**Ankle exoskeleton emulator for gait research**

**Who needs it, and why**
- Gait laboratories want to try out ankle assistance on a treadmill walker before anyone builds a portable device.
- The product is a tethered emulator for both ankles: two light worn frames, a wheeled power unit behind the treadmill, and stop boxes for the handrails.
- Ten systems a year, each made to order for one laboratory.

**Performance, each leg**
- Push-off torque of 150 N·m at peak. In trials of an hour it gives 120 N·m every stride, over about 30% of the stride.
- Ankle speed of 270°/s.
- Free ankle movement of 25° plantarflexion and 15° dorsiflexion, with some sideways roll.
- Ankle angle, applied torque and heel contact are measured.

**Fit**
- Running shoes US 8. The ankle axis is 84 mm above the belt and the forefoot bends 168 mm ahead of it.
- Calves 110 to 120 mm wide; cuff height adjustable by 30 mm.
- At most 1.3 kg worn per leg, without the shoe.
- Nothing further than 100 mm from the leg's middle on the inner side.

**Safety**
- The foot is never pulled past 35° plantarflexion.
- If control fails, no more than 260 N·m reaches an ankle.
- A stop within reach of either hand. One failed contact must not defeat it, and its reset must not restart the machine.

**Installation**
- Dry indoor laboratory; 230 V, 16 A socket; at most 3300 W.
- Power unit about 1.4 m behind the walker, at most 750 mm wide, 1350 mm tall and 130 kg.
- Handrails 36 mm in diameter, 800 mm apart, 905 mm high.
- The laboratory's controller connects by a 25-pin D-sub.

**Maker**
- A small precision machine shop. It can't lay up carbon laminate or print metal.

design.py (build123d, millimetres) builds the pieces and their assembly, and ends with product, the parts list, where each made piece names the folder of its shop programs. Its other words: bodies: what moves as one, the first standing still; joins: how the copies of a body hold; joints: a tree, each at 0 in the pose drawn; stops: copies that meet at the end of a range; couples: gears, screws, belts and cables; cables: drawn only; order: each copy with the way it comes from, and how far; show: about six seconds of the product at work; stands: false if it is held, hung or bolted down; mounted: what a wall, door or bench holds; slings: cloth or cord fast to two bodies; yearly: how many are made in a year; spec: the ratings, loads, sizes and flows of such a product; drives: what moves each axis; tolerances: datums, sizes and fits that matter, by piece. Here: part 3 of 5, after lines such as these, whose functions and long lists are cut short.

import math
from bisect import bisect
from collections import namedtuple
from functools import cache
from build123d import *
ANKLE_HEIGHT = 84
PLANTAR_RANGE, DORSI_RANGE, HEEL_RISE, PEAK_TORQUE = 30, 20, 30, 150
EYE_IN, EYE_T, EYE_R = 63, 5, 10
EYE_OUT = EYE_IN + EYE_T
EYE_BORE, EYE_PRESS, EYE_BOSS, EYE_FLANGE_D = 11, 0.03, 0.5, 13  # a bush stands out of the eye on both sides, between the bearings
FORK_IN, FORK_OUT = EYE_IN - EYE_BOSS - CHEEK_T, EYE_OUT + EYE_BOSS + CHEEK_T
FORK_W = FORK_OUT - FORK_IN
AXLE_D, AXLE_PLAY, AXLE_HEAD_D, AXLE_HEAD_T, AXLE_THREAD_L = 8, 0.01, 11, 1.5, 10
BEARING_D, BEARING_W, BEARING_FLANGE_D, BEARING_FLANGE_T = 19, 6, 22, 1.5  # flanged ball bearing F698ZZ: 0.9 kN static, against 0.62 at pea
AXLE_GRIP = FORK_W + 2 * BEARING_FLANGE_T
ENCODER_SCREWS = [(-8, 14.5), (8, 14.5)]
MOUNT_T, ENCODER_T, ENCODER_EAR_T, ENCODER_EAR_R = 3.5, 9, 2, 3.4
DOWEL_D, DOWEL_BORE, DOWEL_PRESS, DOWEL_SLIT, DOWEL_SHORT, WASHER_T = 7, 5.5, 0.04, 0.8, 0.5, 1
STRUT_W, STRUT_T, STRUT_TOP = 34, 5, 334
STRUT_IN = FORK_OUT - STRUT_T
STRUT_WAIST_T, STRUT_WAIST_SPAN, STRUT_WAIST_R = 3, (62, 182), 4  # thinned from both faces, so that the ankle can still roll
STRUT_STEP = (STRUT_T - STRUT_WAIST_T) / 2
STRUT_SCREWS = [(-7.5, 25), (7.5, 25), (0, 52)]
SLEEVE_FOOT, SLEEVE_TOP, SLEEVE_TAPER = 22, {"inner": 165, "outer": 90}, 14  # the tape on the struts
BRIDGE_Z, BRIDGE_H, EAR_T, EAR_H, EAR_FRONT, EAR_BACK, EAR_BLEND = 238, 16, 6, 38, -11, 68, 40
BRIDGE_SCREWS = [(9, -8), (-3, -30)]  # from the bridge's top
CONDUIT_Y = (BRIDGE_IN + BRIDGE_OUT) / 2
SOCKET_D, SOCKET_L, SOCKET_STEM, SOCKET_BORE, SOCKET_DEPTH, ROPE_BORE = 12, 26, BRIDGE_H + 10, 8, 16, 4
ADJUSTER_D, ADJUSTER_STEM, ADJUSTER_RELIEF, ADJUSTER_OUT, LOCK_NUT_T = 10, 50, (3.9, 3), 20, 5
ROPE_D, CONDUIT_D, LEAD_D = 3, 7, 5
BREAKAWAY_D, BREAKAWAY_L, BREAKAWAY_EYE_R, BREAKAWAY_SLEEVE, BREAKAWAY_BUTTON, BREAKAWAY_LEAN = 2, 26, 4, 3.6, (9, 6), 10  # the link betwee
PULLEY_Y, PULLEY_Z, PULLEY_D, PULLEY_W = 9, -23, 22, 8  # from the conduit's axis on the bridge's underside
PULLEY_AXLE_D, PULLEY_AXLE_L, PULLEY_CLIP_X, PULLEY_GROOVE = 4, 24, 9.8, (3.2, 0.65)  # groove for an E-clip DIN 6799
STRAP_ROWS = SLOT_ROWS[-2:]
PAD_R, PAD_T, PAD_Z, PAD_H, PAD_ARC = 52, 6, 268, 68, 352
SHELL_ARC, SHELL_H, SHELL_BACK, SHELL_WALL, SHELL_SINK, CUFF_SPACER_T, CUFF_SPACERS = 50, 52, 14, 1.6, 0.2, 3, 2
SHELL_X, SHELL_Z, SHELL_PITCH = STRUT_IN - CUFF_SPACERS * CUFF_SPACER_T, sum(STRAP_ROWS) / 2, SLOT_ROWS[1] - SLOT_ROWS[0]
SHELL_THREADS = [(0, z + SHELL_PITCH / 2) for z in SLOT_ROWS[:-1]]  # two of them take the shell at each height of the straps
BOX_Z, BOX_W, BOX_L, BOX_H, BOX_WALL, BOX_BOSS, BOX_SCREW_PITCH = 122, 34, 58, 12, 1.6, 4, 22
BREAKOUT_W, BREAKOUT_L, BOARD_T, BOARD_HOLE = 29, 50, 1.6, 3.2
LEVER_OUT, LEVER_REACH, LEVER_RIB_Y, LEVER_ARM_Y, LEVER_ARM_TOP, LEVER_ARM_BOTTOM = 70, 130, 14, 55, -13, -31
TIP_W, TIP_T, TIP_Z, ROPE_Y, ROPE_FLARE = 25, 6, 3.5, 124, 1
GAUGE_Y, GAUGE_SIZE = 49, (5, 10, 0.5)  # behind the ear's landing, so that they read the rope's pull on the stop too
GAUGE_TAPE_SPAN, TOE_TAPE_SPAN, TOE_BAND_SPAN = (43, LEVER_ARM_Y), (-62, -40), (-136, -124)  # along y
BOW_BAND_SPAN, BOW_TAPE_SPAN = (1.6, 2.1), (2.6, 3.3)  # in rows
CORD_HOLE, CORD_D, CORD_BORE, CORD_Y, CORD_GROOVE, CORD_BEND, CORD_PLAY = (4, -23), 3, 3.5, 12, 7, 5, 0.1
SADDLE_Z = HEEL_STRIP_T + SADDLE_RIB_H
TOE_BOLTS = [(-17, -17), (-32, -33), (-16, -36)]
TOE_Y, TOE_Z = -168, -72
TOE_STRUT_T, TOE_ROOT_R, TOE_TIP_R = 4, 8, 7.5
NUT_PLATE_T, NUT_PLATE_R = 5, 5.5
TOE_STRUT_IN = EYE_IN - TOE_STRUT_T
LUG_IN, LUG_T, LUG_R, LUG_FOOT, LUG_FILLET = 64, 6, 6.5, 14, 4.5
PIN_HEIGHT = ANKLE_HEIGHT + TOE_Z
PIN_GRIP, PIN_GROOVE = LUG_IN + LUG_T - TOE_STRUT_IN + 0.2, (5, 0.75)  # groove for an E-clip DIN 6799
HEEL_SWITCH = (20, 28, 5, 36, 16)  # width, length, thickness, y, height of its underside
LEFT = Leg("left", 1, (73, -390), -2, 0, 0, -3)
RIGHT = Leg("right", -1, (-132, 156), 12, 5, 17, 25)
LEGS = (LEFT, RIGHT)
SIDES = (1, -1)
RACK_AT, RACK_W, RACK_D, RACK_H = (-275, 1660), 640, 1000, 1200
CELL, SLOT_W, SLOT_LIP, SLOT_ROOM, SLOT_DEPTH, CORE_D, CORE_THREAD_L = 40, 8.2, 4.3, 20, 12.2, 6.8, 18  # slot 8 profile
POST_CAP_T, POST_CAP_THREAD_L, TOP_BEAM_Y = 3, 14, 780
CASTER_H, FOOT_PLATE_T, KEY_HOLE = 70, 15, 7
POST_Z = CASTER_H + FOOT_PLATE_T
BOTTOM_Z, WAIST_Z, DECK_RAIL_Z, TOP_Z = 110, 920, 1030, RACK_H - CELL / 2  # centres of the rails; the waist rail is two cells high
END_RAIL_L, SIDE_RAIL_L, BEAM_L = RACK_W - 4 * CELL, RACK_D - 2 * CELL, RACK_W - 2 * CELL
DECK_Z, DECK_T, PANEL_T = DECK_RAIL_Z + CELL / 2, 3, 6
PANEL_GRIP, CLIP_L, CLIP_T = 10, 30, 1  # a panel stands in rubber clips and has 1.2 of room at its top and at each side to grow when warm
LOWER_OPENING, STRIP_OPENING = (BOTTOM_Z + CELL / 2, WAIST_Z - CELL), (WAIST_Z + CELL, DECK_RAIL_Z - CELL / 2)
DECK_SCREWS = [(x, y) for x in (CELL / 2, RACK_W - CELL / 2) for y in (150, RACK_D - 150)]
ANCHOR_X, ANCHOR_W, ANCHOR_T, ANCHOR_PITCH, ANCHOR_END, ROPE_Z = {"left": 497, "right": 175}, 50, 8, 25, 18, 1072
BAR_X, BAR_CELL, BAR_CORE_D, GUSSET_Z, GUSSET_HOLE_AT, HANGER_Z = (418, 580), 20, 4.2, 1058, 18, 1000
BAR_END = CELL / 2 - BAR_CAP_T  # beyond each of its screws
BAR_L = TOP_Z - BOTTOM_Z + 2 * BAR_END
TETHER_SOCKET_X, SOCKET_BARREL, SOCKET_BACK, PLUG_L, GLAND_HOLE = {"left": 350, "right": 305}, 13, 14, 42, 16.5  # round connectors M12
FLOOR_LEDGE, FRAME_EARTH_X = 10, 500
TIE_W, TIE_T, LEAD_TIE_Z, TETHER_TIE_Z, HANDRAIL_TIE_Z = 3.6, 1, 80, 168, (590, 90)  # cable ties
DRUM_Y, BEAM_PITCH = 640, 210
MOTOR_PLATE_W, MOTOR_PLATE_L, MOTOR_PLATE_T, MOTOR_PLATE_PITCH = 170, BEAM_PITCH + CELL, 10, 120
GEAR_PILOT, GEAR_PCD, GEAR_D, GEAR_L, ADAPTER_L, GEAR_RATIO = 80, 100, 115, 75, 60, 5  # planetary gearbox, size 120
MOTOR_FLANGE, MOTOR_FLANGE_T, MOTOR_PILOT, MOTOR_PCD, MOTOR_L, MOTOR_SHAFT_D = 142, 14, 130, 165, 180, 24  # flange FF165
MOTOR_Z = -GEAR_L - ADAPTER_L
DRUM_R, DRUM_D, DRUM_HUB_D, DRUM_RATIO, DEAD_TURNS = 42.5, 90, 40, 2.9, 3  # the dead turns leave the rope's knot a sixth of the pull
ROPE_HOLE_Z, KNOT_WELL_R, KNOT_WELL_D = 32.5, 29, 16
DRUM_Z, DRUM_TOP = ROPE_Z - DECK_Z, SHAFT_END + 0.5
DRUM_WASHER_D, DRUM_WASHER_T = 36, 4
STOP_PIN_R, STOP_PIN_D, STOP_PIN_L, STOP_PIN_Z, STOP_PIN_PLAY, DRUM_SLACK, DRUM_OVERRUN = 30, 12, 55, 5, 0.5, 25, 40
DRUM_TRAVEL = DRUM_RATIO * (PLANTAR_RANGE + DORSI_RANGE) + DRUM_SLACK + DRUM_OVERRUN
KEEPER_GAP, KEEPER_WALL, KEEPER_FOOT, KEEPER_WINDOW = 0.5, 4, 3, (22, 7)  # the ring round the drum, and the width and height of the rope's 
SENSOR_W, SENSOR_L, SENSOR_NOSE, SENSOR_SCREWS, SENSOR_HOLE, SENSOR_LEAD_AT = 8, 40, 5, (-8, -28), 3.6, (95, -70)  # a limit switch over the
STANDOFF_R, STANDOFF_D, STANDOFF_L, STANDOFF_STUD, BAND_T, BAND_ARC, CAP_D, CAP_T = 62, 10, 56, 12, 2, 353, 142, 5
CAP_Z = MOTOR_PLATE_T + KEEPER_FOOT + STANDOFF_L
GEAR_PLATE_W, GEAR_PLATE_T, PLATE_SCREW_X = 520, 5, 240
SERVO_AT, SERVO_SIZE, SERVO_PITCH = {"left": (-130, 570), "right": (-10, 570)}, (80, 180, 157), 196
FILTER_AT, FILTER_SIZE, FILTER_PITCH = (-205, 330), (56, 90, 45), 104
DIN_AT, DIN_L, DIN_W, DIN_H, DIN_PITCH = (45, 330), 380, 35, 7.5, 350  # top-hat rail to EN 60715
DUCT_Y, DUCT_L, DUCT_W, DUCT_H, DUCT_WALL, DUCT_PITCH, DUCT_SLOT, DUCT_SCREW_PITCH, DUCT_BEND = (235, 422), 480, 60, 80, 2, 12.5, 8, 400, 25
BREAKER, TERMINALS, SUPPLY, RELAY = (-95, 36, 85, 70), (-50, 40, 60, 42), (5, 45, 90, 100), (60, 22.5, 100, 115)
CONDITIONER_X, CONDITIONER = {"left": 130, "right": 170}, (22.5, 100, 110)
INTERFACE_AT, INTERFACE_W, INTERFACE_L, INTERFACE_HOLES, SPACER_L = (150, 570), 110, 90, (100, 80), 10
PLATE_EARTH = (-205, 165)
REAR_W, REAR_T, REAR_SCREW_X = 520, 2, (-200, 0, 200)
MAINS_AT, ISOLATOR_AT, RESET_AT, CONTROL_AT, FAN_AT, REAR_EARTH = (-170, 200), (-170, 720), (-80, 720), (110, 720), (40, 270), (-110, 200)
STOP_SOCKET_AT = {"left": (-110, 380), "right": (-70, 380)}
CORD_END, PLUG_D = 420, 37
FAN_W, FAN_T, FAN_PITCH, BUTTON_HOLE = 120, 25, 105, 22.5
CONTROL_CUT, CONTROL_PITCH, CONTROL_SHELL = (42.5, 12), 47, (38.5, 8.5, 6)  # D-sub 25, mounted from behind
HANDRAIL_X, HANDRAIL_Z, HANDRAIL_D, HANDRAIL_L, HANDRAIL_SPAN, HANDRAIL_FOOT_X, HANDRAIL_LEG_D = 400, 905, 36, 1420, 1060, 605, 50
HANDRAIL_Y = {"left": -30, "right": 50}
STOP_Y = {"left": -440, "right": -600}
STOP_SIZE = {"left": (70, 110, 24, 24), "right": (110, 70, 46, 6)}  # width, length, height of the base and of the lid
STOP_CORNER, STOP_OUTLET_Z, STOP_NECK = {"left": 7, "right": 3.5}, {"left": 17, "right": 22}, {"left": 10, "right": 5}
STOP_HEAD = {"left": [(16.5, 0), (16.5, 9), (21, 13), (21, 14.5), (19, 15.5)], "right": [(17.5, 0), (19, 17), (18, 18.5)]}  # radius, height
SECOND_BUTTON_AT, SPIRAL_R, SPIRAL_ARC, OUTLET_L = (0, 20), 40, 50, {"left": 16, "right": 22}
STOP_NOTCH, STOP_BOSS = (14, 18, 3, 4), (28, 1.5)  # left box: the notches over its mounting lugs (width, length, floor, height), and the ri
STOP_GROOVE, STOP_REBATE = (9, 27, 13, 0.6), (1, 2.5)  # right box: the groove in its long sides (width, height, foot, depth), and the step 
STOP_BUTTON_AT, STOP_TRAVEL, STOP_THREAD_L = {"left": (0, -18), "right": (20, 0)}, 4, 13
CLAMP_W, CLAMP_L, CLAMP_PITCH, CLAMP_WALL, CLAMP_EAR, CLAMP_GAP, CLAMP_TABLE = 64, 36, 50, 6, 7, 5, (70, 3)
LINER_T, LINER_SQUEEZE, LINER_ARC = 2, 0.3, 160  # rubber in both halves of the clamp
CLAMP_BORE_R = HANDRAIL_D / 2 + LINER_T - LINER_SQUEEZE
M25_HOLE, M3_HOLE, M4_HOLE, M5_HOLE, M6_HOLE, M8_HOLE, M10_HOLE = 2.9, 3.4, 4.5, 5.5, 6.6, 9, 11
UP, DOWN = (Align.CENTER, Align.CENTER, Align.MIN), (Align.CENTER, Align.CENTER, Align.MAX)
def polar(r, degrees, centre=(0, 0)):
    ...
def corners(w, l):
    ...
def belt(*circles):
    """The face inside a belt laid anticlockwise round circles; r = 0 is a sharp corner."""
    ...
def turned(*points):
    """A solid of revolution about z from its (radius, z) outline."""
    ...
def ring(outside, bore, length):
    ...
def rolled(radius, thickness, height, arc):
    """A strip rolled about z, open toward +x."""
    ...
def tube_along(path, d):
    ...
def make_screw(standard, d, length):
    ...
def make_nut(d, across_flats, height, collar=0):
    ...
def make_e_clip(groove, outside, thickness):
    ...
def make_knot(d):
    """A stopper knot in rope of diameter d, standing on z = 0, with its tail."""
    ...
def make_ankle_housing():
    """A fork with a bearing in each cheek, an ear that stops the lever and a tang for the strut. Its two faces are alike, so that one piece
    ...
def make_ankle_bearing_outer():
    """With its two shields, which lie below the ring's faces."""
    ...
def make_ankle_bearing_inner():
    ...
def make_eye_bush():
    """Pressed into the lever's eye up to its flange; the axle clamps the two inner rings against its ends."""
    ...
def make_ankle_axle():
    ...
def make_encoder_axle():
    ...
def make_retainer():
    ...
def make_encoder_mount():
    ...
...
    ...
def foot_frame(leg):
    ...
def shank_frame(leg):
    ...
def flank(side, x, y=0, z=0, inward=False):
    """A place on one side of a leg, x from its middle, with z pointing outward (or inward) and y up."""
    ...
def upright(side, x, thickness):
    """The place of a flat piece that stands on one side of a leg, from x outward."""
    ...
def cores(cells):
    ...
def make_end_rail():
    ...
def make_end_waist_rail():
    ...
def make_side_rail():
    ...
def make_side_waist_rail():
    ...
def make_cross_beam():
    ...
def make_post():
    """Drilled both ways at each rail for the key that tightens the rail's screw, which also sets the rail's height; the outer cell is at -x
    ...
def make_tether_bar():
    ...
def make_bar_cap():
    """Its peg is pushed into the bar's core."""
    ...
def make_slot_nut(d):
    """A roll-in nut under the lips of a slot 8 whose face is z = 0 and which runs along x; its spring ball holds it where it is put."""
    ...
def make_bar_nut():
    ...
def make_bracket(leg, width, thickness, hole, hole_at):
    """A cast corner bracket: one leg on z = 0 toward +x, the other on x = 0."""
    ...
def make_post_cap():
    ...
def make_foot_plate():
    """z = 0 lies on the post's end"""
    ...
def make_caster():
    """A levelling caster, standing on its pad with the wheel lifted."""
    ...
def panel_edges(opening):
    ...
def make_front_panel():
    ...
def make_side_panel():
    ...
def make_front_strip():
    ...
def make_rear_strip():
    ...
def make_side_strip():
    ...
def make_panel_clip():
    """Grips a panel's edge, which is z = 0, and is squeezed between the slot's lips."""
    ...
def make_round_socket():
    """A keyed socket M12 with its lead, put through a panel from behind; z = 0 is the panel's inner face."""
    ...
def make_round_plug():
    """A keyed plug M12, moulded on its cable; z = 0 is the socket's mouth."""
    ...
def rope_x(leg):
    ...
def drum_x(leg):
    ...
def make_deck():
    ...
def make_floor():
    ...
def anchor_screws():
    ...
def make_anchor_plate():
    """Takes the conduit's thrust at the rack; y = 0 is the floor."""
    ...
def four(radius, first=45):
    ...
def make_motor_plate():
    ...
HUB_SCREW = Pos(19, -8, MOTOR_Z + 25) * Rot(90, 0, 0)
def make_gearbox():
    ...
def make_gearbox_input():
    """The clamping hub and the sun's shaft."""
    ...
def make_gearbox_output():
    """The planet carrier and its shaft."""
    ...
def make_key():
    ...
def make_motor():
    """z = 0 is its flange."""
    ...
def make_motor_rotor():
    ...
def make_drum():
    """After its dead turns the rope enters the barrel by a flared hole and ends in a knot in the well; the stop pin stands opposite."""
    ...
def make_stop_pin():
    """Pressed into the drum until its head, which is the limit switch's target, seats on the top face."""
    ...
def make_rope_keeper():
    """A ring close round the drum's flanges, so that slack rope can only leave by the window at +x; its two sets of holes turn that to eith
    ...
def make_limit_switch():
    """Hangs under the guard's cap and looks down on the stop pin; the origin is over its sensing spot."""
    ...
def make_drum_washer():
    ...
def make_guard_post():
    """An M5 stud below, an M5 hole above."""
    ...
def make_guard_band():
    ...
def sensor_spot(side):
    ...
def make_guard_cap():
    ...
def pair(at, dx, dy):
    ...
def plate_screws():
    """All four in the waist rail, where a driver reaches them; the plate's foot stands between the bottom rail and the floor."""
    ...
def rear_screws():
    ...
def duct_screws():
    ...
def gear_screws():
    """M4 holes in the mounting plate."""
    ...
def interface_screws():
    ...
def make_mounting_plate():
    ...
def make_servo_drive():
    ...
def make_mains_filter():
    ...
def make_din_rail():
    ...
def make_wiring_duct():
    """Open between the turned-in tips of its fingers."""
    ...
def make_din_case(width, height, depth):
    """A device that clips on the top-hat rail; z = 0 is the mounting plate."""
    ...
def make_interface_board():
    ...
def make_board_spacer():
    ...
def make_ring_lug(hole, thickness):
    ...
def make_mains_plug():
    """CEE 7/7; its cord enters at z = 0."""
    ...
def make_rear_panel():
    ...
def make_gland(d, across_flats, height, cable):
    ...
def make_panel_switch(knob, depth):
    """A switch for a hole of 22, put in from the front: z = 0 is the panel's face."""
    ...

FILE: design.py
# ---------------------------------------------------------------- stop boxes, z = 0 on the box's underside


def stop_outlet(leg):
    """Where the cable leaves: at the front of the left box, at the outer side of the right one."""
    (width, length, *_), z = STOP_SIZE[leg.name], STOP_OUTLET_Z[leg.name]
    return Pos(0, -length / 2 - STOP_BOSS[1], z) * Rot(90, 0, 0) if leg is LEFT else Pos(-width / 2, 0, z) * Rot(0, -90, 0)


def stop_shell(leg):
    """Base and lid as one."""
    (width, length, base, lid), corner = STOP_SIZE[leg.name], STOP_CORNER[leg.name]
    (notch_w, notch_l, notch_z, notch_h), (groove_w, groove_h, groove_z, groove_depth) = STOP_NOTCH, STOP_GROOVE
    with BuildPart() as part:
        with BuildSketch():
            RectangleRounded(width, length, corner)
        extrude(amount=base + lid)
        if leg is LEFT:
            chamfer(part.edges().group_by(Axis.Z)[-1], 1)
            with Locations(stop_outlet(leg) * Pos(0, 0, -STOP_BOSS[1])):
                Cylinder(STOP_BOSS[0] / 2, STOP_BOSS[1], align=UP)
            with Locations(*((*at, notch_z) for at in corners(width, length))):
                Box(2 * notch_w, 2 * notch_l, notch_h, align=UP, mode=Mode.SUBTRACT)
        else:
            with BuildSketch(Plane.XY.offset(base + lid)):
                Rectangle(width, length)
                RectangleRounded(width - 2 * STOP_REBATE[0], length - 2 * STOP_REBATE[0], corner - STOP_REBATE[0], mode=Mode.SUBTRACT)
            extrude(amount=-STOP_REBATE[1], mode=Mode.SUBTRACT)
            with Locations((0, 0, groove_z)), GridLocations(0, length, 1, 2):
                Box(groove_w, 2 * groove_depth, groove_h, align=UP, mode=Mode.SUBTRACT)
        with BuildSketch(Plane.XY.offset(3)):
            RectangleRounded(width - 6, length - 6, corner - 2)
            if leg is LEFT:
                with Locations(*corners(width, length)):
                    Rectangle(2 * notch_w + 4, 2 * notch_l + 4, mode=Mode.SUBTRACT)
        extrude(amount=base + lid - 6, mode=Mode.SUBTRACT)
        with Locations(*pair((0, 0), CLAMP_PITCH, 0)):
            Cylinder(5.5, STOP_THREAD_L + 1, align=UP)
            Hole(5 / 2, STOP_THREAD_L)
        with Locations(stop_outlet(leg)):
            Hole(12 / 2, 6)
        with Locations(*((*at, base + lid) for at in [STOP_BUTTON_AT[leg.name]] + [SECOND_BUTTON_AT] * (leg is LEFT))):
            Hole(22 / 2, 4)
    return part.part


def below_stop_seam(leg):
    """On the left box the seam steps down in the middle of each side and arches over the socket."""
    width, length, base, _ = STOP_SIZE[leg.name]
    with BuildPart() as part:
        Box(width + 4, length + 4, 2 * base)
        if leg is LEFT:
            with BuildSketch(Plane.YZ), Locations((0, base)):
                Trapezoid(48, 5, 45, rotation=180, align=(Align.CENTER, Align.MIN))
            extrude(amount=width, both=True, mode=Mode.SUBTRACT)
            with Locations(stop_outlet(leg)):
                Cylinder(STOP_BOSS[0] / 2, 12)
    return part.part


def make_stop_base(leg):
    with BuildPart() as part:
        add(stop_shell(leg))
        add(below_stop_seam(leg), mode=Mode.INTERSECT)
    return part.part


def make_stop_lid(leg):
    with BuildPart() as part:
        add(stop_shell(leg))
        add(below_stop_seam(leg), mode=Mode.SUBTRACT)
    return part.part


def spiral_path():
    return Edge.make_three_point_arc(*((x, 0, z) for x, z in (polar(SPIRAL_R, f * SPIRAL_ARC, (-SPIRAL_R, OUTLET_L["right"])) for f in (0, 0.5, 1))))


def make_stop_outlet(leg):
    """A metal socket M12 on the left box; on the right one a gland, whose spiral the cable bends down."""
    length = OUTLET_L[leg.name]
    with BuildPart() as part:
        with BuildSketch():
            RegularPolygon(17 / 2, 6, major_radius=False)
        extrude(amount=4)
        if leg is LEFT:
            add(turned((0, -8), (6, -8), (6, 0), (7.5, 0), (7.5, length), (6, length), (6, length - 8), (0, length - 8)))
        else:
            add(turned((0, -8), (6, -8), (6, 6), (8.2, 6), (8.2, length - 6), (5.5, length), (0, length)))
            with BuildSketch(Plane.XY.offset(6)):  # the dome nut's flats
                RegularPolygon(17 / 2, 6, major_radius=False)
            extrude(amount=length - 12)
            path = spiral_path()
            add(tube_along(path, 8))
            with Locations(*(Plane(path @ (k / 8.5), z_dir=path % (k / 8.5)) for k in range(1, 9))):
                Cylinder(5.5, 2.4)
    return part.part


def make_stop_switch(leg):
    """Neck and contact block; z = 0 is the lid's top."""
    neck = STOP_NECK[leg.name]
    with BuildPart() as part:
        add(turned((0, -34), (14, -34), (14, -3), (11, -3), (11, 0), (13.5, 0), (13.5, neck), (6.1, neck), (6.1, -4 - STOP_TRAVEL), (0, -4 - STOP_TRAVEL)))
        if leg is LEFT:  # a fluted ring
            with PolarLocations(14.5, 12, 15):
                Cylinder(2, neck, align=UP, mode=Mode.SUBTRACT)
    return part.part


def make_stop_button(leg):
    """Its skirt slides over the neck."""
    neck = STOP_NECK[leg.name]
    head = [(r, neck + z) for r, z in STOP_HEAD[leg.name]]
    return turned((0, -4), (6, -4), (6, neck + STOP_TRAVEL), (14, neck + STOP_TRAVEL), (14, neck), *head, (0, head[-1][1]))


def make_second_button():
    """In a fluted bezel, on the left box; z = 0 is the lid's top."""
    with BuildPart() as part:
        add(turned((0, -20), (11, -20), (11, 0), (15, 0), (15, 8), (14, 9), (11.5, 9), (11.5, 7), (0, 7)))
        with PolarLocations(16, 12):
            Cylinder(2, 9, align=UP, mode=Mode.SUBTRACT)
    return part.part


def make_clamp_saddle():
    """Sits on the handrail, whose axis is y, and carries the box on its table."""
    (length, thickness), top = CLAMP_TABLE, HANDRAIL_D / 2 + CLAMP_WALL
    with BuildPart() as part:
        with BuildSketch(Plane.XY.offset(top)):
            RectangleRounded(CLAMP_W, length, 5)
        extrude(amount=-thickness)
        with BuildSketch(Plane.XY.offset(top)):
            RectangleRounded(CLAMP_W, CLAMP_L, 5)
        extrude(amount=CLAMP_GAP / 2 - top)
        Cylinder(CLAMP_BORE_R, CLAMP_L, rotation=(90, 0, 0), mode=Mode.SUBTRACT)
        with Locations(*pair((0, 0), CLAMP_PITCH, 0)):
            Hole(M5_HOLE / 2)
    return part.part


def make_clamp_cap():
    with BuildPart() as part:
        Box(CLAMP_W, CLAMP_L, CLAMP_EAR + CLAMP_GAP / 2, align=DOWN)
        fillet(part.edges().filter_by(Axis.Z), 5)
        Cylinder(HANDRAIL_D / 2 + CLAMP_WALL, CLAMP_L, rotation=(90, 0, 0))
        with Locations((0, 0, -CLAMP_GAP / 2)):
            Box(2 * CLAMP_W, CLAMP_L, HANDRAIL_D, align=UP, mode=Mode.SUBTRACT)
        Cylinder(CLAMP_BORE_R, CLAMP_L, rotation=(90, 0, 0), mode=Mode.SUBTRACT)
        with Locations(*pair((0, 0), CLAMP_PITCH, 0)):
            Hole(M5_HOLE / 2)
            with Locations((0, 0, -CLAMP_EAR - CLAMP_GAP / 2)):
                Cylinder(5, HANDRAIL_D, align=DOWN, mode=Mode.SUBTRACT)
    return part.part


def make_clamp_liner():
    return rolled(CLAMP_BORE_R - LINER_T, LINER_T, CLAMP_L, LINER_ARC)


def make_handrail_cap():
    r = HANDRAIL_D / 2
    return turned((0, 0), (r, 0), (r, 4), (r - 2, 6), (0, 6))


def make_handrail():
    """The treadmill's own handrail, on the wearer's left; y = 0 is its middle."""
    with BuildPart() as part:
        with Locations((HANDRAIL_X, 0, HANDRAIL_Z)):
            Cylinder(HANDRAIL_D / 2, HANDRAIL_L, rotation=(90, 0, 0))
        for y in (-HANDRAIL_SPAN / 2, HANDRAIL_SPAN / 2):
            foot, knee, neck = ((x, y, z) for x, z in ((HANDRAIL_FOOT_X, 0), (HANDRAIL_FOOT_X, 600), (HANDRAIL_FOOT_X - 75, 825)))
            bend = Edge.make_tangent_arc(knee, (0, 0, 1), neck)
            add(tube_along(Wire([Edge.make_line(foot, knee), bend]), HANDRAIL_LEG_D))
            add(tube_along(Edge.make_tangent_arc(bend @ 0.95, bend % 0.95, (HANDRAIL_X, y, HANDRAIL_Z)), 28))
    return part.part


def make_bundle_tie():
    with BuildPart() as part:
        with BuildSketch():
            add(belt((0, 0, CONDUIT_D / 2 + 1.5), (0, 6.2, 4)))
            add(belt((0, 0, CONDUIT_D / 2), (0, 6.2, 2.5)), mode=Mode.SUBTRACT)
        extrude(amount=12, both=True)
    return part.part


# ---------------------------------------------------------------- where each copy stands

FLIP = Rot(180, 0, 0)
RACK = Pos(*RACK_AT, 0)
X, Y, Z = Vector(1, 0, 0), Vector(0, 1, 0), Vector(0, 0, 1)
GEAR_PLATE = RACK * Plane((RACK_W - CELL, RACK_D / 2, 0), x_dir=-Y, z_dir=-X).location
GEAR_FACE = GEAR_PLATE * Pos(0, 0, GEAR_PLATE_T)
REAR_PANEL = RACK * Plane((RACK_W / 2, RACK_D, 0), x_dir=-X, z_dir=Y).location
REAR_FACE = REAR_PANEL * Pos(0, 0, REAR_T)
INTERFACE = GEAR_FACE * Pos(*INTERFACE_AT, SPACER_L)
END_Y, SIDE_X = (CELL / 2, RACK_D - CELL / 2), (CELL / 2, RACK_W - CELL / 2)
RAIL_LEVELS = (BOTTOM_Z, DECK_RAIL_Z, TOP_Z)
BEAMS = [(DRUM_Y - BEAM_PITCH / 2, DECK_RAIL_Z, -1), (DRUM_Y + BEAM_PITCH / 2, DECK_RAIL_Z, 1), (TOP_BEAM_Y, TOP_Z, 1)]  # y, z, and the side of the brackets
BRACKET_HOLE_AT, BRACKET_T, FRAME_LUG_T = 24, 6, 1.5
ROPE_EXIT = math.degrees(math.asin(DRUM_R / (STANDOFF_R + (STANDOFF_D + BAND_T) / 2)))  # where the rope passes the guard


def in_rack(x, y, z, normal=Z, along=X):
    return RACK * Plane((x, y, z), x_dir=along, z_dir=normal).location


def each(frame, *places):
    """Places on the left leg, then on the right."""
    return [frame(leg) * place for leg in LEGS for place in places or [Location()]]


def both(x, spots=((0, 0),), inward=False):
    return [flank(side, x, y, z, inward) for side in SIDES for y, z in spots]


def outer(leg):
    """The leg's outer strut face, at the ankle."""
    return shank_frame(leg) * flank(leg.side, FORK_OUT)


def inner(leg):
    return shank_frame(leg) * flank(-leg.side, FORK_OUT)


def outer_waist(leg):
    return outer(leg) * Pos(0, 0, -STRUT_STEP)


def sensor_box(leg):
    return outer_waist(leg) * Pos(0, BOX_Z)


def conduit_end(leg):
    return shank_frame(leg) * Pos(0, CONDUIT_Y, BRIDGE_Z)


def pulley_axis(leg):
    return conduit_end(leg) * Pos(0, 0, -BRIDGE_H) * flank(1, 0, PULLEY_Y, PULLEY_Z)


def anchor(leg):
    return in_rack(ANCHOR_X[leg.name], 0, 0, -Y)


def conduit_start(leg):
    return in_rack(rope_x(leg), -ANCHOR_T - ADJUSTER_OUT, ROPE_Z, -Y)


def actuator(leg):
    return in_rack(drum_x(leg), DRUM_Y, DECK_Z)


def wrap_angle(leg):
    """Rope on the drum besides its dead turns."""
    return 90 - DRUM_TRAVEL / 2 + DRUM_SLACK + DRUM_RATIO * (DORSI_RANGE - leg.lean + leg.heel)


def drum(leg):
    return actuator(leg) * Rot(0, 0, 90 + leg.side * (wrap_angle(leg) - 90))


def limit_switch(leg, end):
    """At the end of winding in (1) or of paying out (-1)."""
    return actuator(leg) * Pos(*sensor_spot(end * leg.side), CAP_Z)


def breakaway(leg):
    return foot_frame(leg) * Pos(0, ROPE_Y, TIP_Z)


def rope_end(leg):
    """The rope's bight hangs in the top of the link's eye."""
    return breakaway(leg) * breakaway_eye() * Pos(0, 0, BREAKAWAY_EYE_R - 0.6 * BREAKAWAY_D + ROPE_D / 2)


def tether_socket(leg):
    return in_rack(TETHER_SOCKET_X[leg.name], END_Y[0] + PANEL_T / 2, sum(STRIP_OPENING) / 2, -Y)


def stop_socket(leg):
    return REAR_PANEL * Pos(*STOP_SOCKET_AT[leg.name])


def handrail(leg):
    return Pos(0, HANDRAIL_Y[leg.name]) * Rot(0, 0, 90 - 90 * leg.side)


def front_leg(leg):
    """On the floor, level with the front leg of a handrail."""
    return Pos(0, HANDRAIL_Y[leg.name] - HANDRAIL_SPAN / 2)


def stop_clamp(leg):
    return Pos(leg.side * HANDRAIL_X, STOP_Y[leg.name], HANDRAIL_Z)


def stop_box(leg):
    return stop_clamp(leg) * Pos(0, 0, HANDRAIL_D / 2 + CLAMP_WALL)


def stop_top(leg):
    return stop_box(leg) * Pos(*STOP_BUTTON_AT[leg.name], sum(STOP_SIZE[leg.name][2:]))


def clip_places(span, opening):
    """Two on a panel's foot and two on its top; a tall panel has one more at each side."""
    low, high = panel_edges(opening)
    spots = [(x * span / 3, y, way) for y, way in ((low, -Y), (high, Y)) for x in SIDES]
    spots += [(x * (span / 2 + PANEL_GRIP), (low + high) / 2, x * X) for x in SIDES if opening is LOWER_OPENING]
    return [Plane((x, y, PANEL_T / 2), x_dir=Z.cross(way), z_dir=way).location for x, y, way in spots]


def gauge_places():
    """On the top and the underside of each arm."""
    middle = (EYE_IN + LEVER_OUT) / 2
    return [place for side in SIDES for place in (Pos(side * middle, LEVER_ARM_Y, LEVER_ARM_TOP) * Rot(arm_slope(), 0, 0) * Pos(0, GAUGE_Y - LEVER_ARM_Y),
                                                  Pos(side * middle, GAUGE_Y, LEVER_ARM_BOTTOM) * FLIP)]


TETHER_ROUTE = {"left": [(233, 1500, 1060), (222, 1186, 1003), (195, 700, 880), (155, 250, 740), (110, 10, 640)],
                "right": [(-125, 1290, 970), (-350, 335, 860), (-295, 190, 770), (-230, 145, 720), (-170, 145, 670), (-110, 170, 610)]}


def tie_place(leg):
    return conduit_end(leg) * Pos(0, 0, 130)


POSTS = [RACK * Pos(x, y, POST_Z) * Rot(0, 0, turn) for y in END_Y for x, turn in ((CELL, 0), (RACK_W - CELL, 180))]
END_RAILS = [in_rack(2 * CELL, y, z, X, Z) for z in RAIL_LEVELS for y in END_Y]
SIDE_RAILS = [in_rack(x, CELL, z, Y, Z) for z in RAIL_LEVELS for x in SIDE_X]
END_WAISTS, SIDE_WAISTS = [in_rack(2 * CELL, y, WAIST_Z, X, Z) for y in END_Y], [in_rack(x, CELL, WAIST_Z, Y, Z) for x in SIDE_X]
BRACKETS = [in_rack(x, y + way * CELL / 2, z, way * Y, toward) for y, z, way in BEAMS for x, toward in ((CELL, X), (RACK_W - CELL, -X))]
BARS = [in_rack(x, -BAR_CELL / 2, BOTTOM_Z - BAR_END) for x in BAR_X]
GUSSETS = [in_rack(x, -BAR_CELL, GUSSET_Z, -Y, -Z) for x in BAR_X]
HANGERS = [in_rack(x, -BAR_CELL, HANGER_Z, -Y, -Z) for x in BAR_X]
END_PANELS, SIDE_PANELS = [in_rack(RACK_W / 2, y + PANEL_T / 2, 0, -Y) for y in END_Y], [in_rack(x - PANEL_T / 2, RACK_D / 2, 0, X, Y) for x in SIDE_X]
PANELS = {"Front panel": (END_PANELS[:1], END_RAIL_L, LOWER_OPENING), "Side panel": (SIDE_PANELS, SIDE_RAIL_L, LOWER_OPENING),
          "Front strip": (END_PANELS[:1], END_RAIL_L, STRIP_OPENING), "Rear strip": (END_PANELS[1:], END_RAIL_L, STRIP_OPENING), "Side strip": (SIDE_PANELS, SIDE_RAIL_L, STRIP_OPENING)}
PANEL_CLIPS = [(f"{name}-{k + 1}", place * clip) for name, (places, *size) in PANELS.items() for k, place in enumerate(places) for clip in clip_places(*size)]
PANEL_FEET = {"Front panel-1": "End rail-1", "Side panel-1": "Side rail-1", "Side panel-2": "Side rail-2", "Front strip-1": "End waist rail-1", "Rear strip-1": "End waist rail-2",
              "Side strip-1": "Side waist rail-1", "Side strip-2": "Side waist rail-2"}  # the rail that each stands in

# Screws in the rails' ends: the rail that each is in, and its place
RAIL_SCREWS = [(f"{name}-{k + 1}", place * Pos(x, 0, z) * turn)
               for name, places, cells, length in (("End rail", END_RAILS, 1, END_RAIL_L), ("Side rail", SIDE_RAILS, 1, SIDE_RAIL_L),
                                                   ("End waist rail", END_WAISTS, 2, END_RAIL_L), ("Side waist rail", SIDE_WAISTS, 2, SIDE_RAIL_L))
               for k, place in enumerate(places) for x in cores(cells) for z, turn in ((-SLOT_LIP, FLIP), (length + SLOT_LIP, Location()))]

# Screws into slot nuts: the rail that holds each nut, and the place on the slot's face
FIXINGS = {
    "Anchor screw": [("End rail-3" if z == DECK_RAIL_Z else "End rail-5", anchor(leg) * Pos(x, z)) for leg in LEGS for x, z in anchor_screws()],
    "Bracket screw": [fixing for k, place in enumerate(BRACKETS)
                      for fixing in ((f"Cross beam-{k // 2 + 1}", place * Pos(BRACKET_HOLE_AT, 0)),
                                     (f"Side rail-{2 * RAIL_LEVELS.index(BEAMS[k // 2][1]) + k % 2 + 1}", place * Pos(0, 0, BRACKET_HOLE_AT) * Rot(0, 90, 0)))],
    "Motor plate screw": [(f"Cross beam-{1 + (y > 0)}", actuator(leg) * Pos(x, y)) for leg in LEGS for x, y in corners(MOTOR_PLATE_PITCH, BEAM_PITCH)],
    "Deck screw": [(f"Side rail-{3 + (x > CELL)}", in_rack(x, y, DECK_Z, Z, Y)) for x, y in DECK_SCREWS],
    "Mounting plate screw": [("Side waist rail-2", GEAR_PLATE * Pos(x, y)) for x, y in plate_screws()],
    "Rear panel screw": [("End rail-2" if y == BOTTOM_Z else "End waist rail-2", REAR_PANEL * Pos(x, y)) for x, y in rear_screws()],
    "Frame earth screw": [("End rail-2", in_rack(FRAME_EARTH_X, END_Y[1], LOWER_OPENING[0], Z, -X))],
}
SLOT_NUTS = [fixing for fixings in FIXINGS.values() for fixing in fixings]
BAR_FIXINGS = [("End rail-1", in_rack(BAR_X[0], 0, BOTTOM_Z, -Y)), ("End rail-5", in_rack(BAR_X[0], 0, TOP_Z, -Y)),
               *(("Post-2", in_rack(BAR_X[1], 0, z, -Y, Z)) for z in (BOTTOM_Z, TOP_Z))]


def through(name, thickness):
    return [place * Pos(0, 0, thickness) for _, place in FIXINGS[name]]


def on(place, spots, z=0):
    return [place * Pos(x, y, z) for x, y in spots]


PLACES = {
    "Heel lever": each(foot_frame),
    "Strain gauge": each(foot_frame, *gauge_places()),
    "Gauge tape": each(foot_frame, *(Pos(side * (EYE_IN + LEVER_OUT) / 2, 0) for side in SIDES)),
    "Bow tape": each(foot_frame),
    "Eye bush": each(foot_frame, *both(EYE_OUT)),
    "Toe strut": each(foot_frame, *(upright(side, TOE_STRUT_IN, TOE_STRUT_T) for side in SIDES)),
    "Nut plate": each(foot_frame, *(upright(side, TOE_STRUT_IN - NUT_PLATE_T, NUT_PLATE_T) for side in SIDES)),
    "Toe strut screw": each(foot_frame, *both(EYE_OUT, TOE_BOLTS)),
    "Toe bush": each(foot_frame, *both(EYE_IN, [(TOE_Y, TOE_Z)])),
    "Heel cord": each(foot_frame),
    "Heel saddle": each(foot_frame, Pos(0, CORD_Y, SADDLE_Z - ANKLE_HEIGHT)),
    "Heel strip": each(foot_frame, Pos(0, CORD_Y, -ANKLE_HEIGHT)),
    "Heel switch": each(foot_frame, Pos(0, HEEL_SWITCH[3], HEEL_SWITCH[4] - ANKLE_HEIGHT)),
    "Breakaway link": each(breakaway),
    "Rope knot": each(rope_end),
    "Toe plate": each(toe_frame),
    "Tread": each(toe_frame, Pos(0, 0, -PIN_HEIGHT)),
    "Toe pin": each(toe_frame, *both(LUG_IN + LUG_T)),
    "Toe clip": each(toe_frame, *(place * Rot(0, 0, -90) for place in both(LUG_IN + LUG_T - PIN_GRIP, inward=True))),
    "Ankle housing": each(shank_frame, *(upright(side, FORK_IN, FORK_W) for side in SIDES)),
    "Ankle bearing outer ring": each(shank_frame, *both(FORK_OUT), *both(FORK_IN, inward=True)),
    "Ankle bearing inner ring": each(foot_frame, *both(EYE_OUT + EYE_BOSS), *both(EYE_IN - EYE_BOSS, inward=True)),
    "Encoder axle": each(outer, Pos(0, 0, BEARING_FLANGE_T)),
    "Ankle axle": each(inner, Pos(0, 0, BEARING_FLANGE_T - AXLE_GRIP) * FLIP),
    "Retainer": [place for leg in LEGS for place in (outer(leg) * Pos(0, 0, BEARING_FLANGE_T - AXLE_GRIP) * FLIP, inner(leg) * Pos(0, 0, BEARING_FLANGE_T))],
    "Encoder mount": each(outer),
    "Encoder": each(outer, Pos(0, 0, MOUNT_T)),
    "Encoder screw": each(outer, *on(Location(), ENCODER_SCREWS, MOUNT_T + ENCODER_EAR_T)),
    "Shank strut": each(shank_frame, *(upright(side, STRUT_IN, STRUT_T) for side in SIDES)),
    "Shank strut screw": each(shank_frame, *both(FORK_OUT, STRUT_SCREWS)),
    "Inner strut tape": each(inner, Plane.ZX.location),
    "Outer strut tape": each(outer, Plane.ZX.location),
    "Bridge": each(shank_frame, Pos(0, 0, BRIDGE_Z)),
    # Only the screws' low round heads face the calf, 130.5 apart; outside, each tip ends flush in its lock nut
    "Bridge screw": each(shank_frame, *(Pos(0, 0, BRIDGE_Z) * place for place in both(STRUT_IN, BRIDGE_SCREWS, inward=True))),
    "Bridge dowel": each(shank_frame, *(Pos(0, 0, BRIDGE_Z) * place for place in both(FORK_OUT + EAR_T, BRIDGE_SCREWS))),
    "Conduit socket": each(conduit_end),
    "Ferrule": each(conduit_end, Pos(0, 0, SOCKET_L)) + each(conduit_start, Pos(0, 0, SOCKET_L)),
    "Pulley fork": each(conduit_end, Pos(0, 0, -BRIDGE_H)),
    "Pulley": each(pulley_axis, Pos(0, 0, -PULLEY_W / 2)),
    "Pulley bush": each(pulley_axis, Pos(0, 0, PULLEY_W / 2), FLIP * Pos(0, 0, PULLEY_W / 2)),
    "Pulley axle": each(pulley_axis),
    "Pulley clip": each(pulley_axis, Pos(0, 0, PULLEY_CLIP_X), FLIP * Pos(0, 0, PULLEY_CLIP_X)),
    "Sensor box": each(sensor_box),
    "Breakout board": each(sensor_box, Pos(0, 0, BOX_BOSS)),
    "Sensor lid": each(sensor_box, Pos(0, 0, BOX_H)),
    "Lid insert": each(sensor_box, *(place * FLIP for place in on(Location(), pair((0, 0), 0, BOX_SCREW_PITCH), BOX_BOSS + BOARD_T))),
    "Sensor box screw": each(sensor_box, *(place * FLIP for place in on(Location(), pair((0, 0), 0, BOX_SCREW_PITCH), -STRUT_WAIST_T))),
    "Strap": each(shank_frame, *(Pos(0, 0, z) * Rot(0, 0, turn) for turn in (0, 180) for z in STRAP_ROWS)),
    "Cuff pad": each(shank_frame, Pos(0, 0, PAD_Z) * Rot(0, 0, 90)),
    "Side shell": each(shank_frame, *(Pos(0, 0, SHELL_Z) * Rot(0, 0, turn) for turn in (0, 180))),
    "Cuff spacer": each(shank_frame, *(flank(side, STRUT_IN - k * CUFF_SPACER_T, 0, SHELL_Z, inward=True) for side in SIDES for k in range(CUFF_SPACERS))),
    "Shell screw": each(shank_frame, *both(PAD_R + PAD_T + SHELL_SINK, SHELL_THREADS[-2:], inward=True)),
    "Cuff wrap": each(shank_frame),
    "Strut band": each(shank_frame, *both(FORK_OUT)),
    "Lead tie": each(outer_waist, Pos(0, LEAD_TIE_Z) * Plane.ZX.location),
    "Tether tie": each(outer_waist, Pos(0, TETHER_TIE_Z) * Plane.ZX.location),
    "Bundle tie": each(tie_place),

    "Post": POSTS,
    "Foot plate": [place * FLIP for place in POSTS],
    "Foot plate screw": [place * FLIP * Pos(x, 0, FOOT_PLATE_T) for place in POSTS for x in cores(2)],
    "Caster": [place * Pos(0, 0, -POST_Z) for place in POSTS],
    "Post cap": [place * Pos(0, 0, RACK_H - POST_Z) for place in POSTS],
    "Post cap screw": [place * Pos(x, 0, RACK_H - POST_Z + POST_CAP_T) for place in POSTS for x in cores(2)],
    "End rail": END_RAILS,
    "Side rail": SIDE_RAILS,
    "End waist rail": END_WAISTS,
    "Side waist rail": SIDE_WAISTS,

    "Rail screw": [place for _, place in RAIL_SCREWS],
    "Cross beam": [in_rack(CELL, y, z, X, Z) for y, z, _ in BEAMS],
    "Corner bracket": BRACKETS,
    "Slot nut": [place for _, place in SLOT_NUTS],
    "Anchor screw": through("Anchor screw", ANCHOR_T),
    "Bracket screw": through("Bracket screw", BRACKET_T),
    "Motor plate screw": through("Motor plate screw", MOTOR_PLATE_T),
    "Deck washer": through("Deck screw", DECK_T),
    "Deck screw": through("Deck screw", DECK_T + 2),
    "Mounting plate screw": through("Mounting plate screw", GEAR_PLATE_T),
    "Rear panel screw": through("Rear panel screw", REAR_T),
    **{name: places for name, (places, *_) in PANELS.items()},
    "Panel clip": [place for _, place in PANEL_CLIPS],
    "Tether socket": each(tether_socket),
    "Stop socket": each(stop_socket),
    "Socket nut": each(tether_socket, Pos(0, 0, PANEL_T)) + each(stop_socket, Pos(0, 0, REAR_T)),
    "Tether plug": each(tether_socket, Pos(0, 0, SOCKET_BARREL)),
    "Stop plug": each(stop_socket, Pos(0, 0, SOCKET_BARREL)) + [stop_box(LEFT) * stop_outlet(LEFT) * Pos(0, 0, OUTLET_L["left"])],
    "Floor": [in_rack(0, 0, LOWER_OPENING[0])],
    "Deck": [in_rack(0, 0, DECK_Z)],
    "Anchor plate": each(anchor),
    "Rope adjuster": each(conduit_start),
    "Adjuster nut": each(conduit_start, Pos(0, 0, -ADJUSTER_OUT)),
    "Tether bar": BARS,
    "Bar cap": [place * end for place in BARS for end in (FLIP, Pos(0, 0, BAR_L))],
    "Bar slot nut": [place for _, place in BAR_FIXINGS],
    "Bar screw": [place * Pos(0, 0, BAR_CELL) for _, place in BAR_FIXINGS],
    "Tether gusset": GUSSETS,
    "Gusset nut": [place * Pos(GUSSET_HOLE_AT, 0) for place in GUSSETS] + HANGERS,
    "Gusset screw": [place * Pos(GUSSET_HOLE_AT, 0, 3) for place in GUSSETS],
    "Hanger washer": HANGERS,

    "Motor plate": each(actuator),
    "Gearbox screw": each(actuator, *on(Location(), four(GEAR_PCD / 2), MOTOR_PLATE_T)),
    "Motor": each(actuator, Pos(0, 0, MOTOR_Z)),
    "Motor screw": each(actuator, *(place * FLIP for place in on(Location(), four(MOTOR_PCD / 2), MOTOR_Z - MOTOR_FLANGE_T))),
    "Hub screw": each(actuator, HUB_SCREW),
    "Drum": each(drum),
    "Drum washer": each(drum, Pos(0, 0, DRUM_TOP)),
    "Drum screw": each(drum, Pos(0, 0, DRUM_TOP + DRUM_WASHER_T)),
    "Drum knot": each(drum, Pos(KNOT_WELL_R + KNOT_WELL_D / 2 - 0.3, 0, ROPE_HOLE_Z) * Rot(0, -90, 0)),
    "Stop pin": each(drum, Pos(-STOP_PIN_R, 0, STOP_PIN_Z)),
    "Rope keeper": [actuator(leg) * Pos(0, 0, MOTOR_PLATE_T) * Rot(0, 0, 270 + leg.side * 67.5) for leg in LEGS],
    "Limit switch": [limit_switch(leg, end) for leg in LEGS for end in SIDES],
    "Limit switch screw": [limit_switch(leg, end) * Pos(0, y, CAP_T) for leg in LEGS for end in SIDES for y in SENSOR_SCREWS],
    "Guard post": each(actuator, *on(Location(), four(STANDOFF_R, 0), MOTOR_PLATE_T + KEEPER_FOOT)),
    "Guard band": [actuator(leg) * Pos(0, 0, MOTOR_PLATE_T) * Rot(0, 0, 270 + leg.side * ROPE_EXIT) for leg in LEGS],
    "Guard cap": each(actuator, Pos(0, 0, CAP_Z)),
    "Guard screw": each(actuator, *on(Location(), four(STANDOFF_R, 0), CAP_Z + CAP_T)),

    "Mounting plate": [GEAR_PLATE],
    "Servo drive": on(GEAR_FACE, SERVO_AT.values()),
    "Mains filter": on(GEAR_FACE, [FILTER_AT]),
    "Gear screw": on(GEAR_FACE, gear_screws(), 3),
    "Top hat rail": on(GEAR_FACE, [DIN_AT]),
    "Top hat screw": on(GEAR_FACE, pair(DIN_AT, DIN_PITCH, 0), 1),
    "Wiring duct": on(GEAR_FACE, [(0, y) for y in DUCT_Y]),
    "Duct screw": on(GEAR_FACE, duct_screws(), DUCT_WALL),
    "Breaker": on(GEAR_FACE, [(BREAKER[0], DIN_AT[1])]),
    "Terminal block": on(GEAR_FACE, [(TERMINALS[0], DIN_AT[1])]),
    "Power supply": on(GEAR_FACE, [(SUPPLY[0], DIN_AT[1])]),
    "Safety relay": on(GEAR_FACE, [(RELAY[0], DIN_AT[1])]),
    "Bridge conditioner": on(GEAR_FACE, [(x, DIN_AT[1]) for x in CONDITIONER_X.values()]),
    "Board spacer": on(GEAR_FACE, interface_screws()),
    "Interface board": [INTERFACE],
    "Board screw": on(GEAR_FACE, interface_screws(), SPACER_L + BOARD_T),
    "Earth lug": [GEAR_FACE * Pos(*PLATE_EARTH), REAR_PANEL * Pos(*REAR_EARTH) * FLIP],
    "Plate earth screw": [GEAR_FACE * Pos(*PLATE_EARTH, 1)],
    "Earth screw": [REAR_FACE * Pos(*REAR_EARTH)],
    "Earth nut": [REAR_PANEL * Pos(*REAR_EARTH, -1) * FLIP],
    "Frame earth lug": through("Frame earth screw", 0),
    "Frame earth screw": through("Frame earth screw", FRAME_LUG_T),
    "Rear panel": [REAR_PANEL],
    "Mains plug": on(REAR_FACE, [(MAINS_AT[0], PLUG_D / 2)], CORD_END),
    "Mains gland": on(REAR_FACE, [MAINS_AT]),
    "Gland nut": [REAR_PANEL * Pos(*MAINS_AT) * FLIP],
    "Isolator": on(REAR_FACE, [ISOLATOR_AT]),
    "Reset button": on(REAR_FACE, [RESET_AT]),
    "Switch nut": [place * FLIP for place in on(REAR_PANEL, [ISOLATOR_AT, RESET_AT])],
    "Controller socket": on(REAR_PANEL, [CONTROL_AT]),
    "Jack post": on(REAR_FACE, pair(CONTROL_AT, CONTROL_PITCH, 0)),
    "Fan": on(REAR_PANEL, [FAN_AT], -FAN_T),
    "Fan screw": on(REAR_FACE * Pos(*FAN_AT), corners(FAN_PITCH, FAN_PITCH)),
    "Fan nut": [place * FLIP for place in on(REAR_PANEL * Pos(*FAN_AT), corners(FAN_PITCH, FAN_PITCH), -FAN_T)],

    "Handrail": each(handrail),
    "Handrail cap": each(handrail, *(Pos(HANDRAIL_X, way * HANDRAIL_L / 2, HANDRAIL_Z) * Rot(-90 * way, 0, 0) for way in SIDES)),
    "Clamp liner": each(stop_clamp, *(Plane((0, -CLAMP_L / 2, 0), x_dir=way * Z, z_dir=Y).location for way in (-1, 1))),
    "Clamp saddle": each(stop_clamp),
    "Clamp screw": each(stop_clamp, *(place * FLIP for place in on(Location(), pair((0, 0), CLAMP_PITCH, 0), -CLAMP_EAR - CLAMP_GAP / 2))),
    "Second button": [stop_box(LEFT) * Pos(*SECOND_BUTTON_AT, sum(STOP_SIZE["left"][2:]))],
}
# Pieces that stand on, or share their origin with, another
for name, under, rise in (("Retainer screw", "Retainer", AXLE_HEAD_T), ("Encoder disc", "Encoder", 0), ("Cap nut", "Ferrule", 0), ("Boot", "Ferrule", 0),
                          ("Bridge washer", "Bridge dowel", 0), ("Bridge nut", "Bridge washer", WASHER_T), ("Toe dowel", "Toe strut screw", 0), ("Bow band", "Bow tape", 0),
                          ("Toe band", "Toe strut", 0), ("Toe strut tape", "Toe strut", 0), ("Strap fastener", "Strap", 0),
                          ("Pulley guard", "Pulley fork", 0), ("Hanger screw", "Hanger washer", WASHER_T), ("Gearbox", "Motor plate", 0), ("Gearbox input", "Motor plate", 0),
                          ("Gearbox output", "Drum", 0), ("Drum key", "Drum", 0), ("Motor rotor", "Motor", 0), ("Clamp cap", "Clamp saddle", 0)):
    PLACES[name] = [place * Pos(0, 0, rise) for place in PLACES[under]]
for leg in LEGS:
    for name, place in (("sole", foot_frame(leg)), ("upper", foot_frame(leg)), ("toe tape", foot_frame(leg)), ("stop base", stop_box(leg)), ("stop lid", stop_box(leg)),
                        ("stop outlet", stop_box(leg) * stop_outlet(leg)), ("stop switch", stop_top(leg)), ("stop button", stop_top(leg))):
        PLACES[f"{leg.name.title()} {name}"] = [place]


def placed(name, piece):
    return [place * piece for place in PLACES[name]]


if __name__ == "__main__":
    assembly = Compound(children=[
        # worn frames
        *placed("Heel lever", make_heel_lever()),  # Heel lever
        *placed("Strain gauge", make_gauge()),  # Strain gauge
        *placed("Gauge tape", make_gauge_tape()),  # Gauge tape
        *placed("Bow tape", make_bow_tape(*BOW_TAPE_SPAN)),  # Bow tape
        *placed("Bow band", make_bow_tape(*BOW_BAND_SPAN)),  # Bow band
        *placed("Eye bush", make_eye_bush()),  # Eye bush
        *placed("Toe strut", make_toe_strut()),  # Toe strut
        *placed("Toe band", make_toe_band(*TOE_BAND_SPAN)),  # Toe band
        *placed("Toe strut tape", make_toe_band(*TOE_TAPE_SPAN)),  # Toe strut tape
        *placed("Toe dowel", make_toe_dowel()),  # Toe dowel
        *placed("Nut plate", make_nut_plate()),  # Nut plate
        *placed("Toe strut screw", make_screw("ISO7380", 5, 14)),  # Toe strut screw
        *placed("Toe bush", make_toe_bush()),  # Toe bush
        *placed("Heel cord", make_heel_cord()),  # Heel cord
        *placed("Heel saddle", make_heel_saddle()),  # Heel saddle
        *placed("Heel strip", make_heel_strip()),  # Heel strip
        *placed("Heel switch", make_heel_switch()),  # Heel switch
        *placed("Breakaway link", make_breakaway_link()),  # Breakaway link
        *placed("Rope knot", make_rope_knot()),  # Rope knot
        *placed("Left sole", make_sole(LEFT)),  # Left sole
        *placed("Left upper", make_upper(LEFT)),  # Left upper
        *placed("Right sole", make_sole(RIGHT)),  # Right sole
        *placed("Right upper", make_upper(RIGHT)),  # Right upper
        *placed("Left toe tape", make_toe_tape(LEFT)),  # Left toe tape
        *placed("Right toe tape", make_toe_tape(RIGHT)),  # Right toe tape
        *placed("Toe plate", make_toe_plate()),  # Toe plate
        *placed("Tread", make_tread()),  # Tread
        *placed("Toe pin", make_toe_pin()),  # Toe pin
        *placed("Toe clip", make_e_clip(5, 11, 0.7)),  # Toe clip
        *placed("Ankle housing", make_ankle_housing()),  # Ankle housing
        *placed("Ankle bearing outer ring", make_ankle_bearing_outer()),  # Ankle bearing outer ring
        *placed("Ankle bearing inner ring", make_ankle_bearing_inner()),  # Ankle bearing inner ring
        *placed("Encoder axle", make_encoder_axle()),  # Encoder axle
        *placed("Ankle axle", make_ankle_axle()),  # Ankle axle
        *placed("Retainer", make_retainer()),  # Retainer
        *placed("Retainer screw", make_screw("ISO7380", 4, 8)),  # Retainer screw
        *placed("Encoder mount", make_encoder_mount()),  # Encoder mount
        *placed("Encoder", make_encoder()),  # Encoder
        *placed("Encoder disc", make_encoder_disc()),  # Encoder disc
        *placed("Encoder screw", make_screw("ISO7380", 2.5, 10)),  # Encoder screw
        *placed("Shank strut", make_shank_strut()),  # Shank strut
        *placed("Shank strut screw", make_screw("ISO7380", 4, 10)),  # Shank strut screw
        *placed("Inner strut tape", make_strut_tape(SLEEVE_TOP["inner"])),  # Inner strut tape
        *placed("Outer strut tape", make_strut_tape(SLEEVE_TOP["outer"])),  # Outer strut tape
        *placed("Bridge", make_bridge()),  # Bridge
        *placed("Bridge dowel", make_bridge_dowel()),  # Bridge dowel
        *placed("Bridge screw", make_screw("ISO7380", 5, 18)),  # Bridge screw
        *placed("Bridge washer", ring(10, 5.3, WASHER_T)),  # Bridge washer
        *placed("Bridge nut", make_nut(5, 8, 4.7, 1.5)),  # Bridge nut
        *placed("Conduit socket", make_conduit_socket()),  # Conduit socket
        *placed("Ferrule", make_ferrule()),  # Ferrule
        *placed("Cap nut", make_cap_nut()),  # Cap nut
        *placed("Boot", make_boot()),  # Boot
        *placed("Pulley fork", make_pulley_fork()),  # Pulley fork
        *placed("Pulley", make_pulley()),  # Pulley
        *placed("Pulley bush", make_pulley_bush()),  # Pulley bush
        *placed("Pulley axle", make_pulley_axle()),  # Pulley axle
        *placed("Pulley clip", make_e_clip(3.2, 7, 0.6)),  # Pulley clip
        *placed("Pulley guard", make_pulley_guard()),  # Pulley guard
        *placed("Sensor box", make_sensor_box()),  # Sensor box
        *placed("Breakout board", make_breakout_board()),  # Breakout board
        *placed("Sensor lid", make_sensor_lid()),  # Sensor lid
        *placed("Lid insert", turned((1.5, 0), (2, 0), (2, -4), (1.5, -4))),  # Lid insert
        *placed("Sensor box screw", make_screw("ISO7380", 3, 12)),  # Sensor box screw
        *placed("Strap", make_strap()),  # Strap
        *placed("Strap fastener", make_strap_fastener()),  # Strap fastener
        *placed("Cuff pad", make_pad()),  # Cuff pad
        *placed("Side shell", make_side_shell()),  # Side shell
        *placed("Cuff spacer", make_cuff_spacer()),  # Cuff spacer
        *placed("Shell screw", make_screw("ISO10642", 3, 14)),  # Shell screw
        *placed("Cuff wrap", make_cuff_wrap()),  # Cuff wrap
        *placed("Strut band", make_strut_band()),  # Strut band
        *placed("Lead tie", make_lead_tie()),  # Lead tie
        *placed("Tether tie", make_tether_tie()),  # Tether tie
        *placed("Bundle tie", make_bundle_tie()),  # Bundle tie
        # rack
        *placed("Post", make_post()),  # Post
        *placed("Foot plate", make_foot_plate()),  # Foot plate
        *placed("Foot plate screw", make_screw("ISO10642", 8, 30)),  # Foot plate screw
        *placed("Caster", make_caster()),  # Caster
        *placed("Post cap", make_post_cap()),  # Post cap
        *placed("Post cap screw", make_screw("ISO7380", 8, 12)),  # Post cap screw
        *placed("End rail", make_end_rail()),  # End rail
        *placed("Side rail", make_side_rail()),  # Side rail
        *placed("End waist rail", make_end_waist_rail()),  # End waist rail
        *placed("Side waist rail", make_side_waist_rail()),  # Side waist rail
        *placed("Rail screw", make_screw("ISO7380", 8, 20)),  # Rail screw
        *placed("Cross beam", make_cross_beam()),  # Cross beam
        *placed("Corner bracket", make_bracket(CELL, 36, BRACKET_T, M8_HOLE, BRACKET_HOLE_AT)),  # Corner bracket
        *placed("Slot nut", make_slot_nut(8)),  # Slot nut
        *placed("Anchor screw", make_screw("ISO7380", 8, 18)),  # Anchor screw
        *placed("Bracket screw", make_screw("ISO7380", 8, 16)),  # Bracket screw
        *placed("Motor plate screw", make_screw("ISO7380", 8, 20)),  # Motor plate screw
        *placed("Deck washer", ring(24, 8.4, 2)),  # Deck washer
        *placed("Deck screw", make_screw("ISO7380", 8, 16)),  # Deck screw
        *placed("Mounting plate screw", make_screw("ISO7380", 8, 16)),  # Mounting plate screw
        *placed("Rear panel screw", make_screw("ISO7380", 8, 12)),  # Rear panel screw
        *placed("Front panel", make_front_panel()),  # Front panel
        *placed("Side panel", make_side_panel()),  # Side panel
        *placed("Front strip", make_front_strip()),  # Front strip
        *placed("Rear strip", make_rear_strip()),  # Rear strip
        *placed("Side strip", make_side_strip()),  # Side strip
        *placed("Deck", make_deck()),  # Deck
        *placed("Floor", make_floor()),  # Floor
        *placed("Panel clip", make_panel_clip()),  # Panel clip
        *placed("Tether socket", make_round_socket()),  # Tether socket
        *placed("Stop socket", make_round_socket()),  # Stop socket
        *placed("Socket nut", make_nut(16, 22, 5)),  # Socket nut
        *placed("Tether plug", make_round_plug()),  # Tether plug
        *placed("Stop plug", make_round_plug()),  # Stop plug
        *placed("Anchor plate", make_anchor_plate()),  # Anchor plate
        *placed("Rope adjuster", make_rope_adjuster()),  # Rope adjuster
        *placed("Adjuster nut", make_nut(ADJUSTER_D, 16, LOCK_NUT_T)),  # Adjuster nut
        *placed("Tether bar", make_tether_bar()),  # Tether bar
        *placed("Bar cap", make_bar_cap()),  # Bar cap
        *placed("Bar slot nut", make_slot_nut(6)),  # Bar slot nut
        *placed("Bar screw", make_screw("ISO4762", 6, 30)),  # Bar screw
        *placed("Tether gusset", make_bracket(28, BAR_CELL, 3, M5_HOLE, GUSSET_HOLE_AT)),  # Tether gusset
        *placed("Gusset nut", make_bar_nut()),  # Gusset nut
        *placed("Gusset screw", make_screw("ISO7380", 5, 8)),  # Gusset screw
        *placed("Hanger washer", ring(10, 5.3, WASHER_T)),  # Hanger washer
        *placed("Hanger screw", make_screw("ISO7380", 5, 6)),  # Hanger screw
        # actuators
        *placed("Motor plate", make_motor_plate()),  # Motor plate
        *placed("Gearbox", make_gearbox()),  # Gearbox
        *placed("Gearbox input", make_gearbox_input()),  # Gearbox input
        *placed("Gearbox output", make_gearbox_output()),  # Gearbox output
        *placed("Gearbox screw", make_screw("ISO10642", 10, 25)),  # Gearbox screw
        *placed("Motor", make_motor()),  # Motor
        *placed("Motor rotor", make_motor_rotor()),  # Motor rotor
        *placed("Motor screw", make_screw("ISO4762", 10, 30)),  # Motor screw
        *placed("Hub screw", make_screw("ISO4762", 6, 20)),  # Hub screw
        *placed("Drum", make_drum()),  # Drum
        *placed("Drum key", make_key()),  # Drum key
        *placed("Drum washer", make_drum_washer()),  # Drum washer
        *placed("Drum screw", make_screw("ISO7380", 10, 20)),  # Drum screw
        *placed("Drum knot", make_knot(ROPE_D)),  # Drum knot
        *placed("Stop pin", make_stop_pin()),  # Stop pin
        *placed("Rope keeper", make_rope_keeper()),  # Rope keeper
        *placed("Limit switch", make_limit_switch()),  # Limit switch
        *placed("Limit switch screw", make_screw("ISO7380", 3, 12)),  # Limit switch screw
        *placed("Guard post", make_guard_post()),  # Guard post
        *placed("Guard band", make_guard_band()),  # Guard band
        *placed("Guard cap", make_guard_cap()),  # Guard cap
        *placed("Guard screw", make_screw("ISO7380", 5, 12)),  # Guard screw
        # switchgear
        *placed("Mounting plate", make_mounting_plate()),  # Mounting plate
        *placed("Servo drive", make_servo_drive()),  # Servo drive
        *placed("Mains filter", make_mains_filter()),  # Mains filter
        *placed("Gear screw", make_screw("ISO7380", 4, 8)),  # Gear screw
        *placed("Top hat rail", make_din_rail()),  # Top hat rail
        *placed("Top hat screw", make_screw("ISO7380", 4, 6)),  # Top hat screw
        *placed("Wiring duct", make_wiring_duct()),  # Wiring duct
        *placed("Duct screw", make_screw("ISO7380", 4, 6)),  # Duct screw
        *placed("Breaker", make_din_case(*BREAKER[1:])),  # Breaker
        *placed("Terminal block", make_din_case(*TERMINALS[1:])),  # Terminal block
        *placed("Power supply", make_din_case(*SUPPLY[1:])),  # Power supply
        *placed("Safety relay", make_din_case(*RELAY[1:])),  # Safety relay
        *placed("Bridge conditioner", make_din_case(*CONDITIONER)),  # Bridge conditioner
        *placed("Board spacer", make_board_spacer()),  # Board spacer
        *placed("Interface board", make_interface_board()),  # Interface board
        *placed("Board screw", make_screw("ISO7380", 3, 6)),  # Board screw
        *placed("Earth lug", make_ring_lug(M4_HOLE, 1)),  # Earth lug
        *placed("Plate earth screw", make_screw("ISO7380", 4, 6)),  # Plate earth screw
        *placed("Earth screw", make_screw("ISO7380", 4, 8)),  # Earth screw
        *placed("Earth nut", make_nut(4, 7, 3.2)),  # Earth nut
        *placed("Frame earth lug", make_ring_lug(8.4, FRAME_LUG_T)),  # Frame earth lug
        *placed("Frame earth screw", make_screw("ISO7380", 8, 12)),  # Frame earth screw
        *placed("Rear panel", make_rear_panel()),  # Rear panel
        *placed("Mains plug", make_mains_plug()),  # Mains plug
        *placed("Mains gland", make_gland(16, 19, 25, 9)),  # Mains gland
        *placed("Gland nut", make_nut(16, 22, 5)),  # Gland nut
        *placed("Isolator", make_panel_switch(48, 55)),  # Isolator
        *placed("Reset button", make_panel_switch(29, 40)),  # Reset button
        *placed("Switch nut", make_nut(22, 28, 5)),  # Switch nut
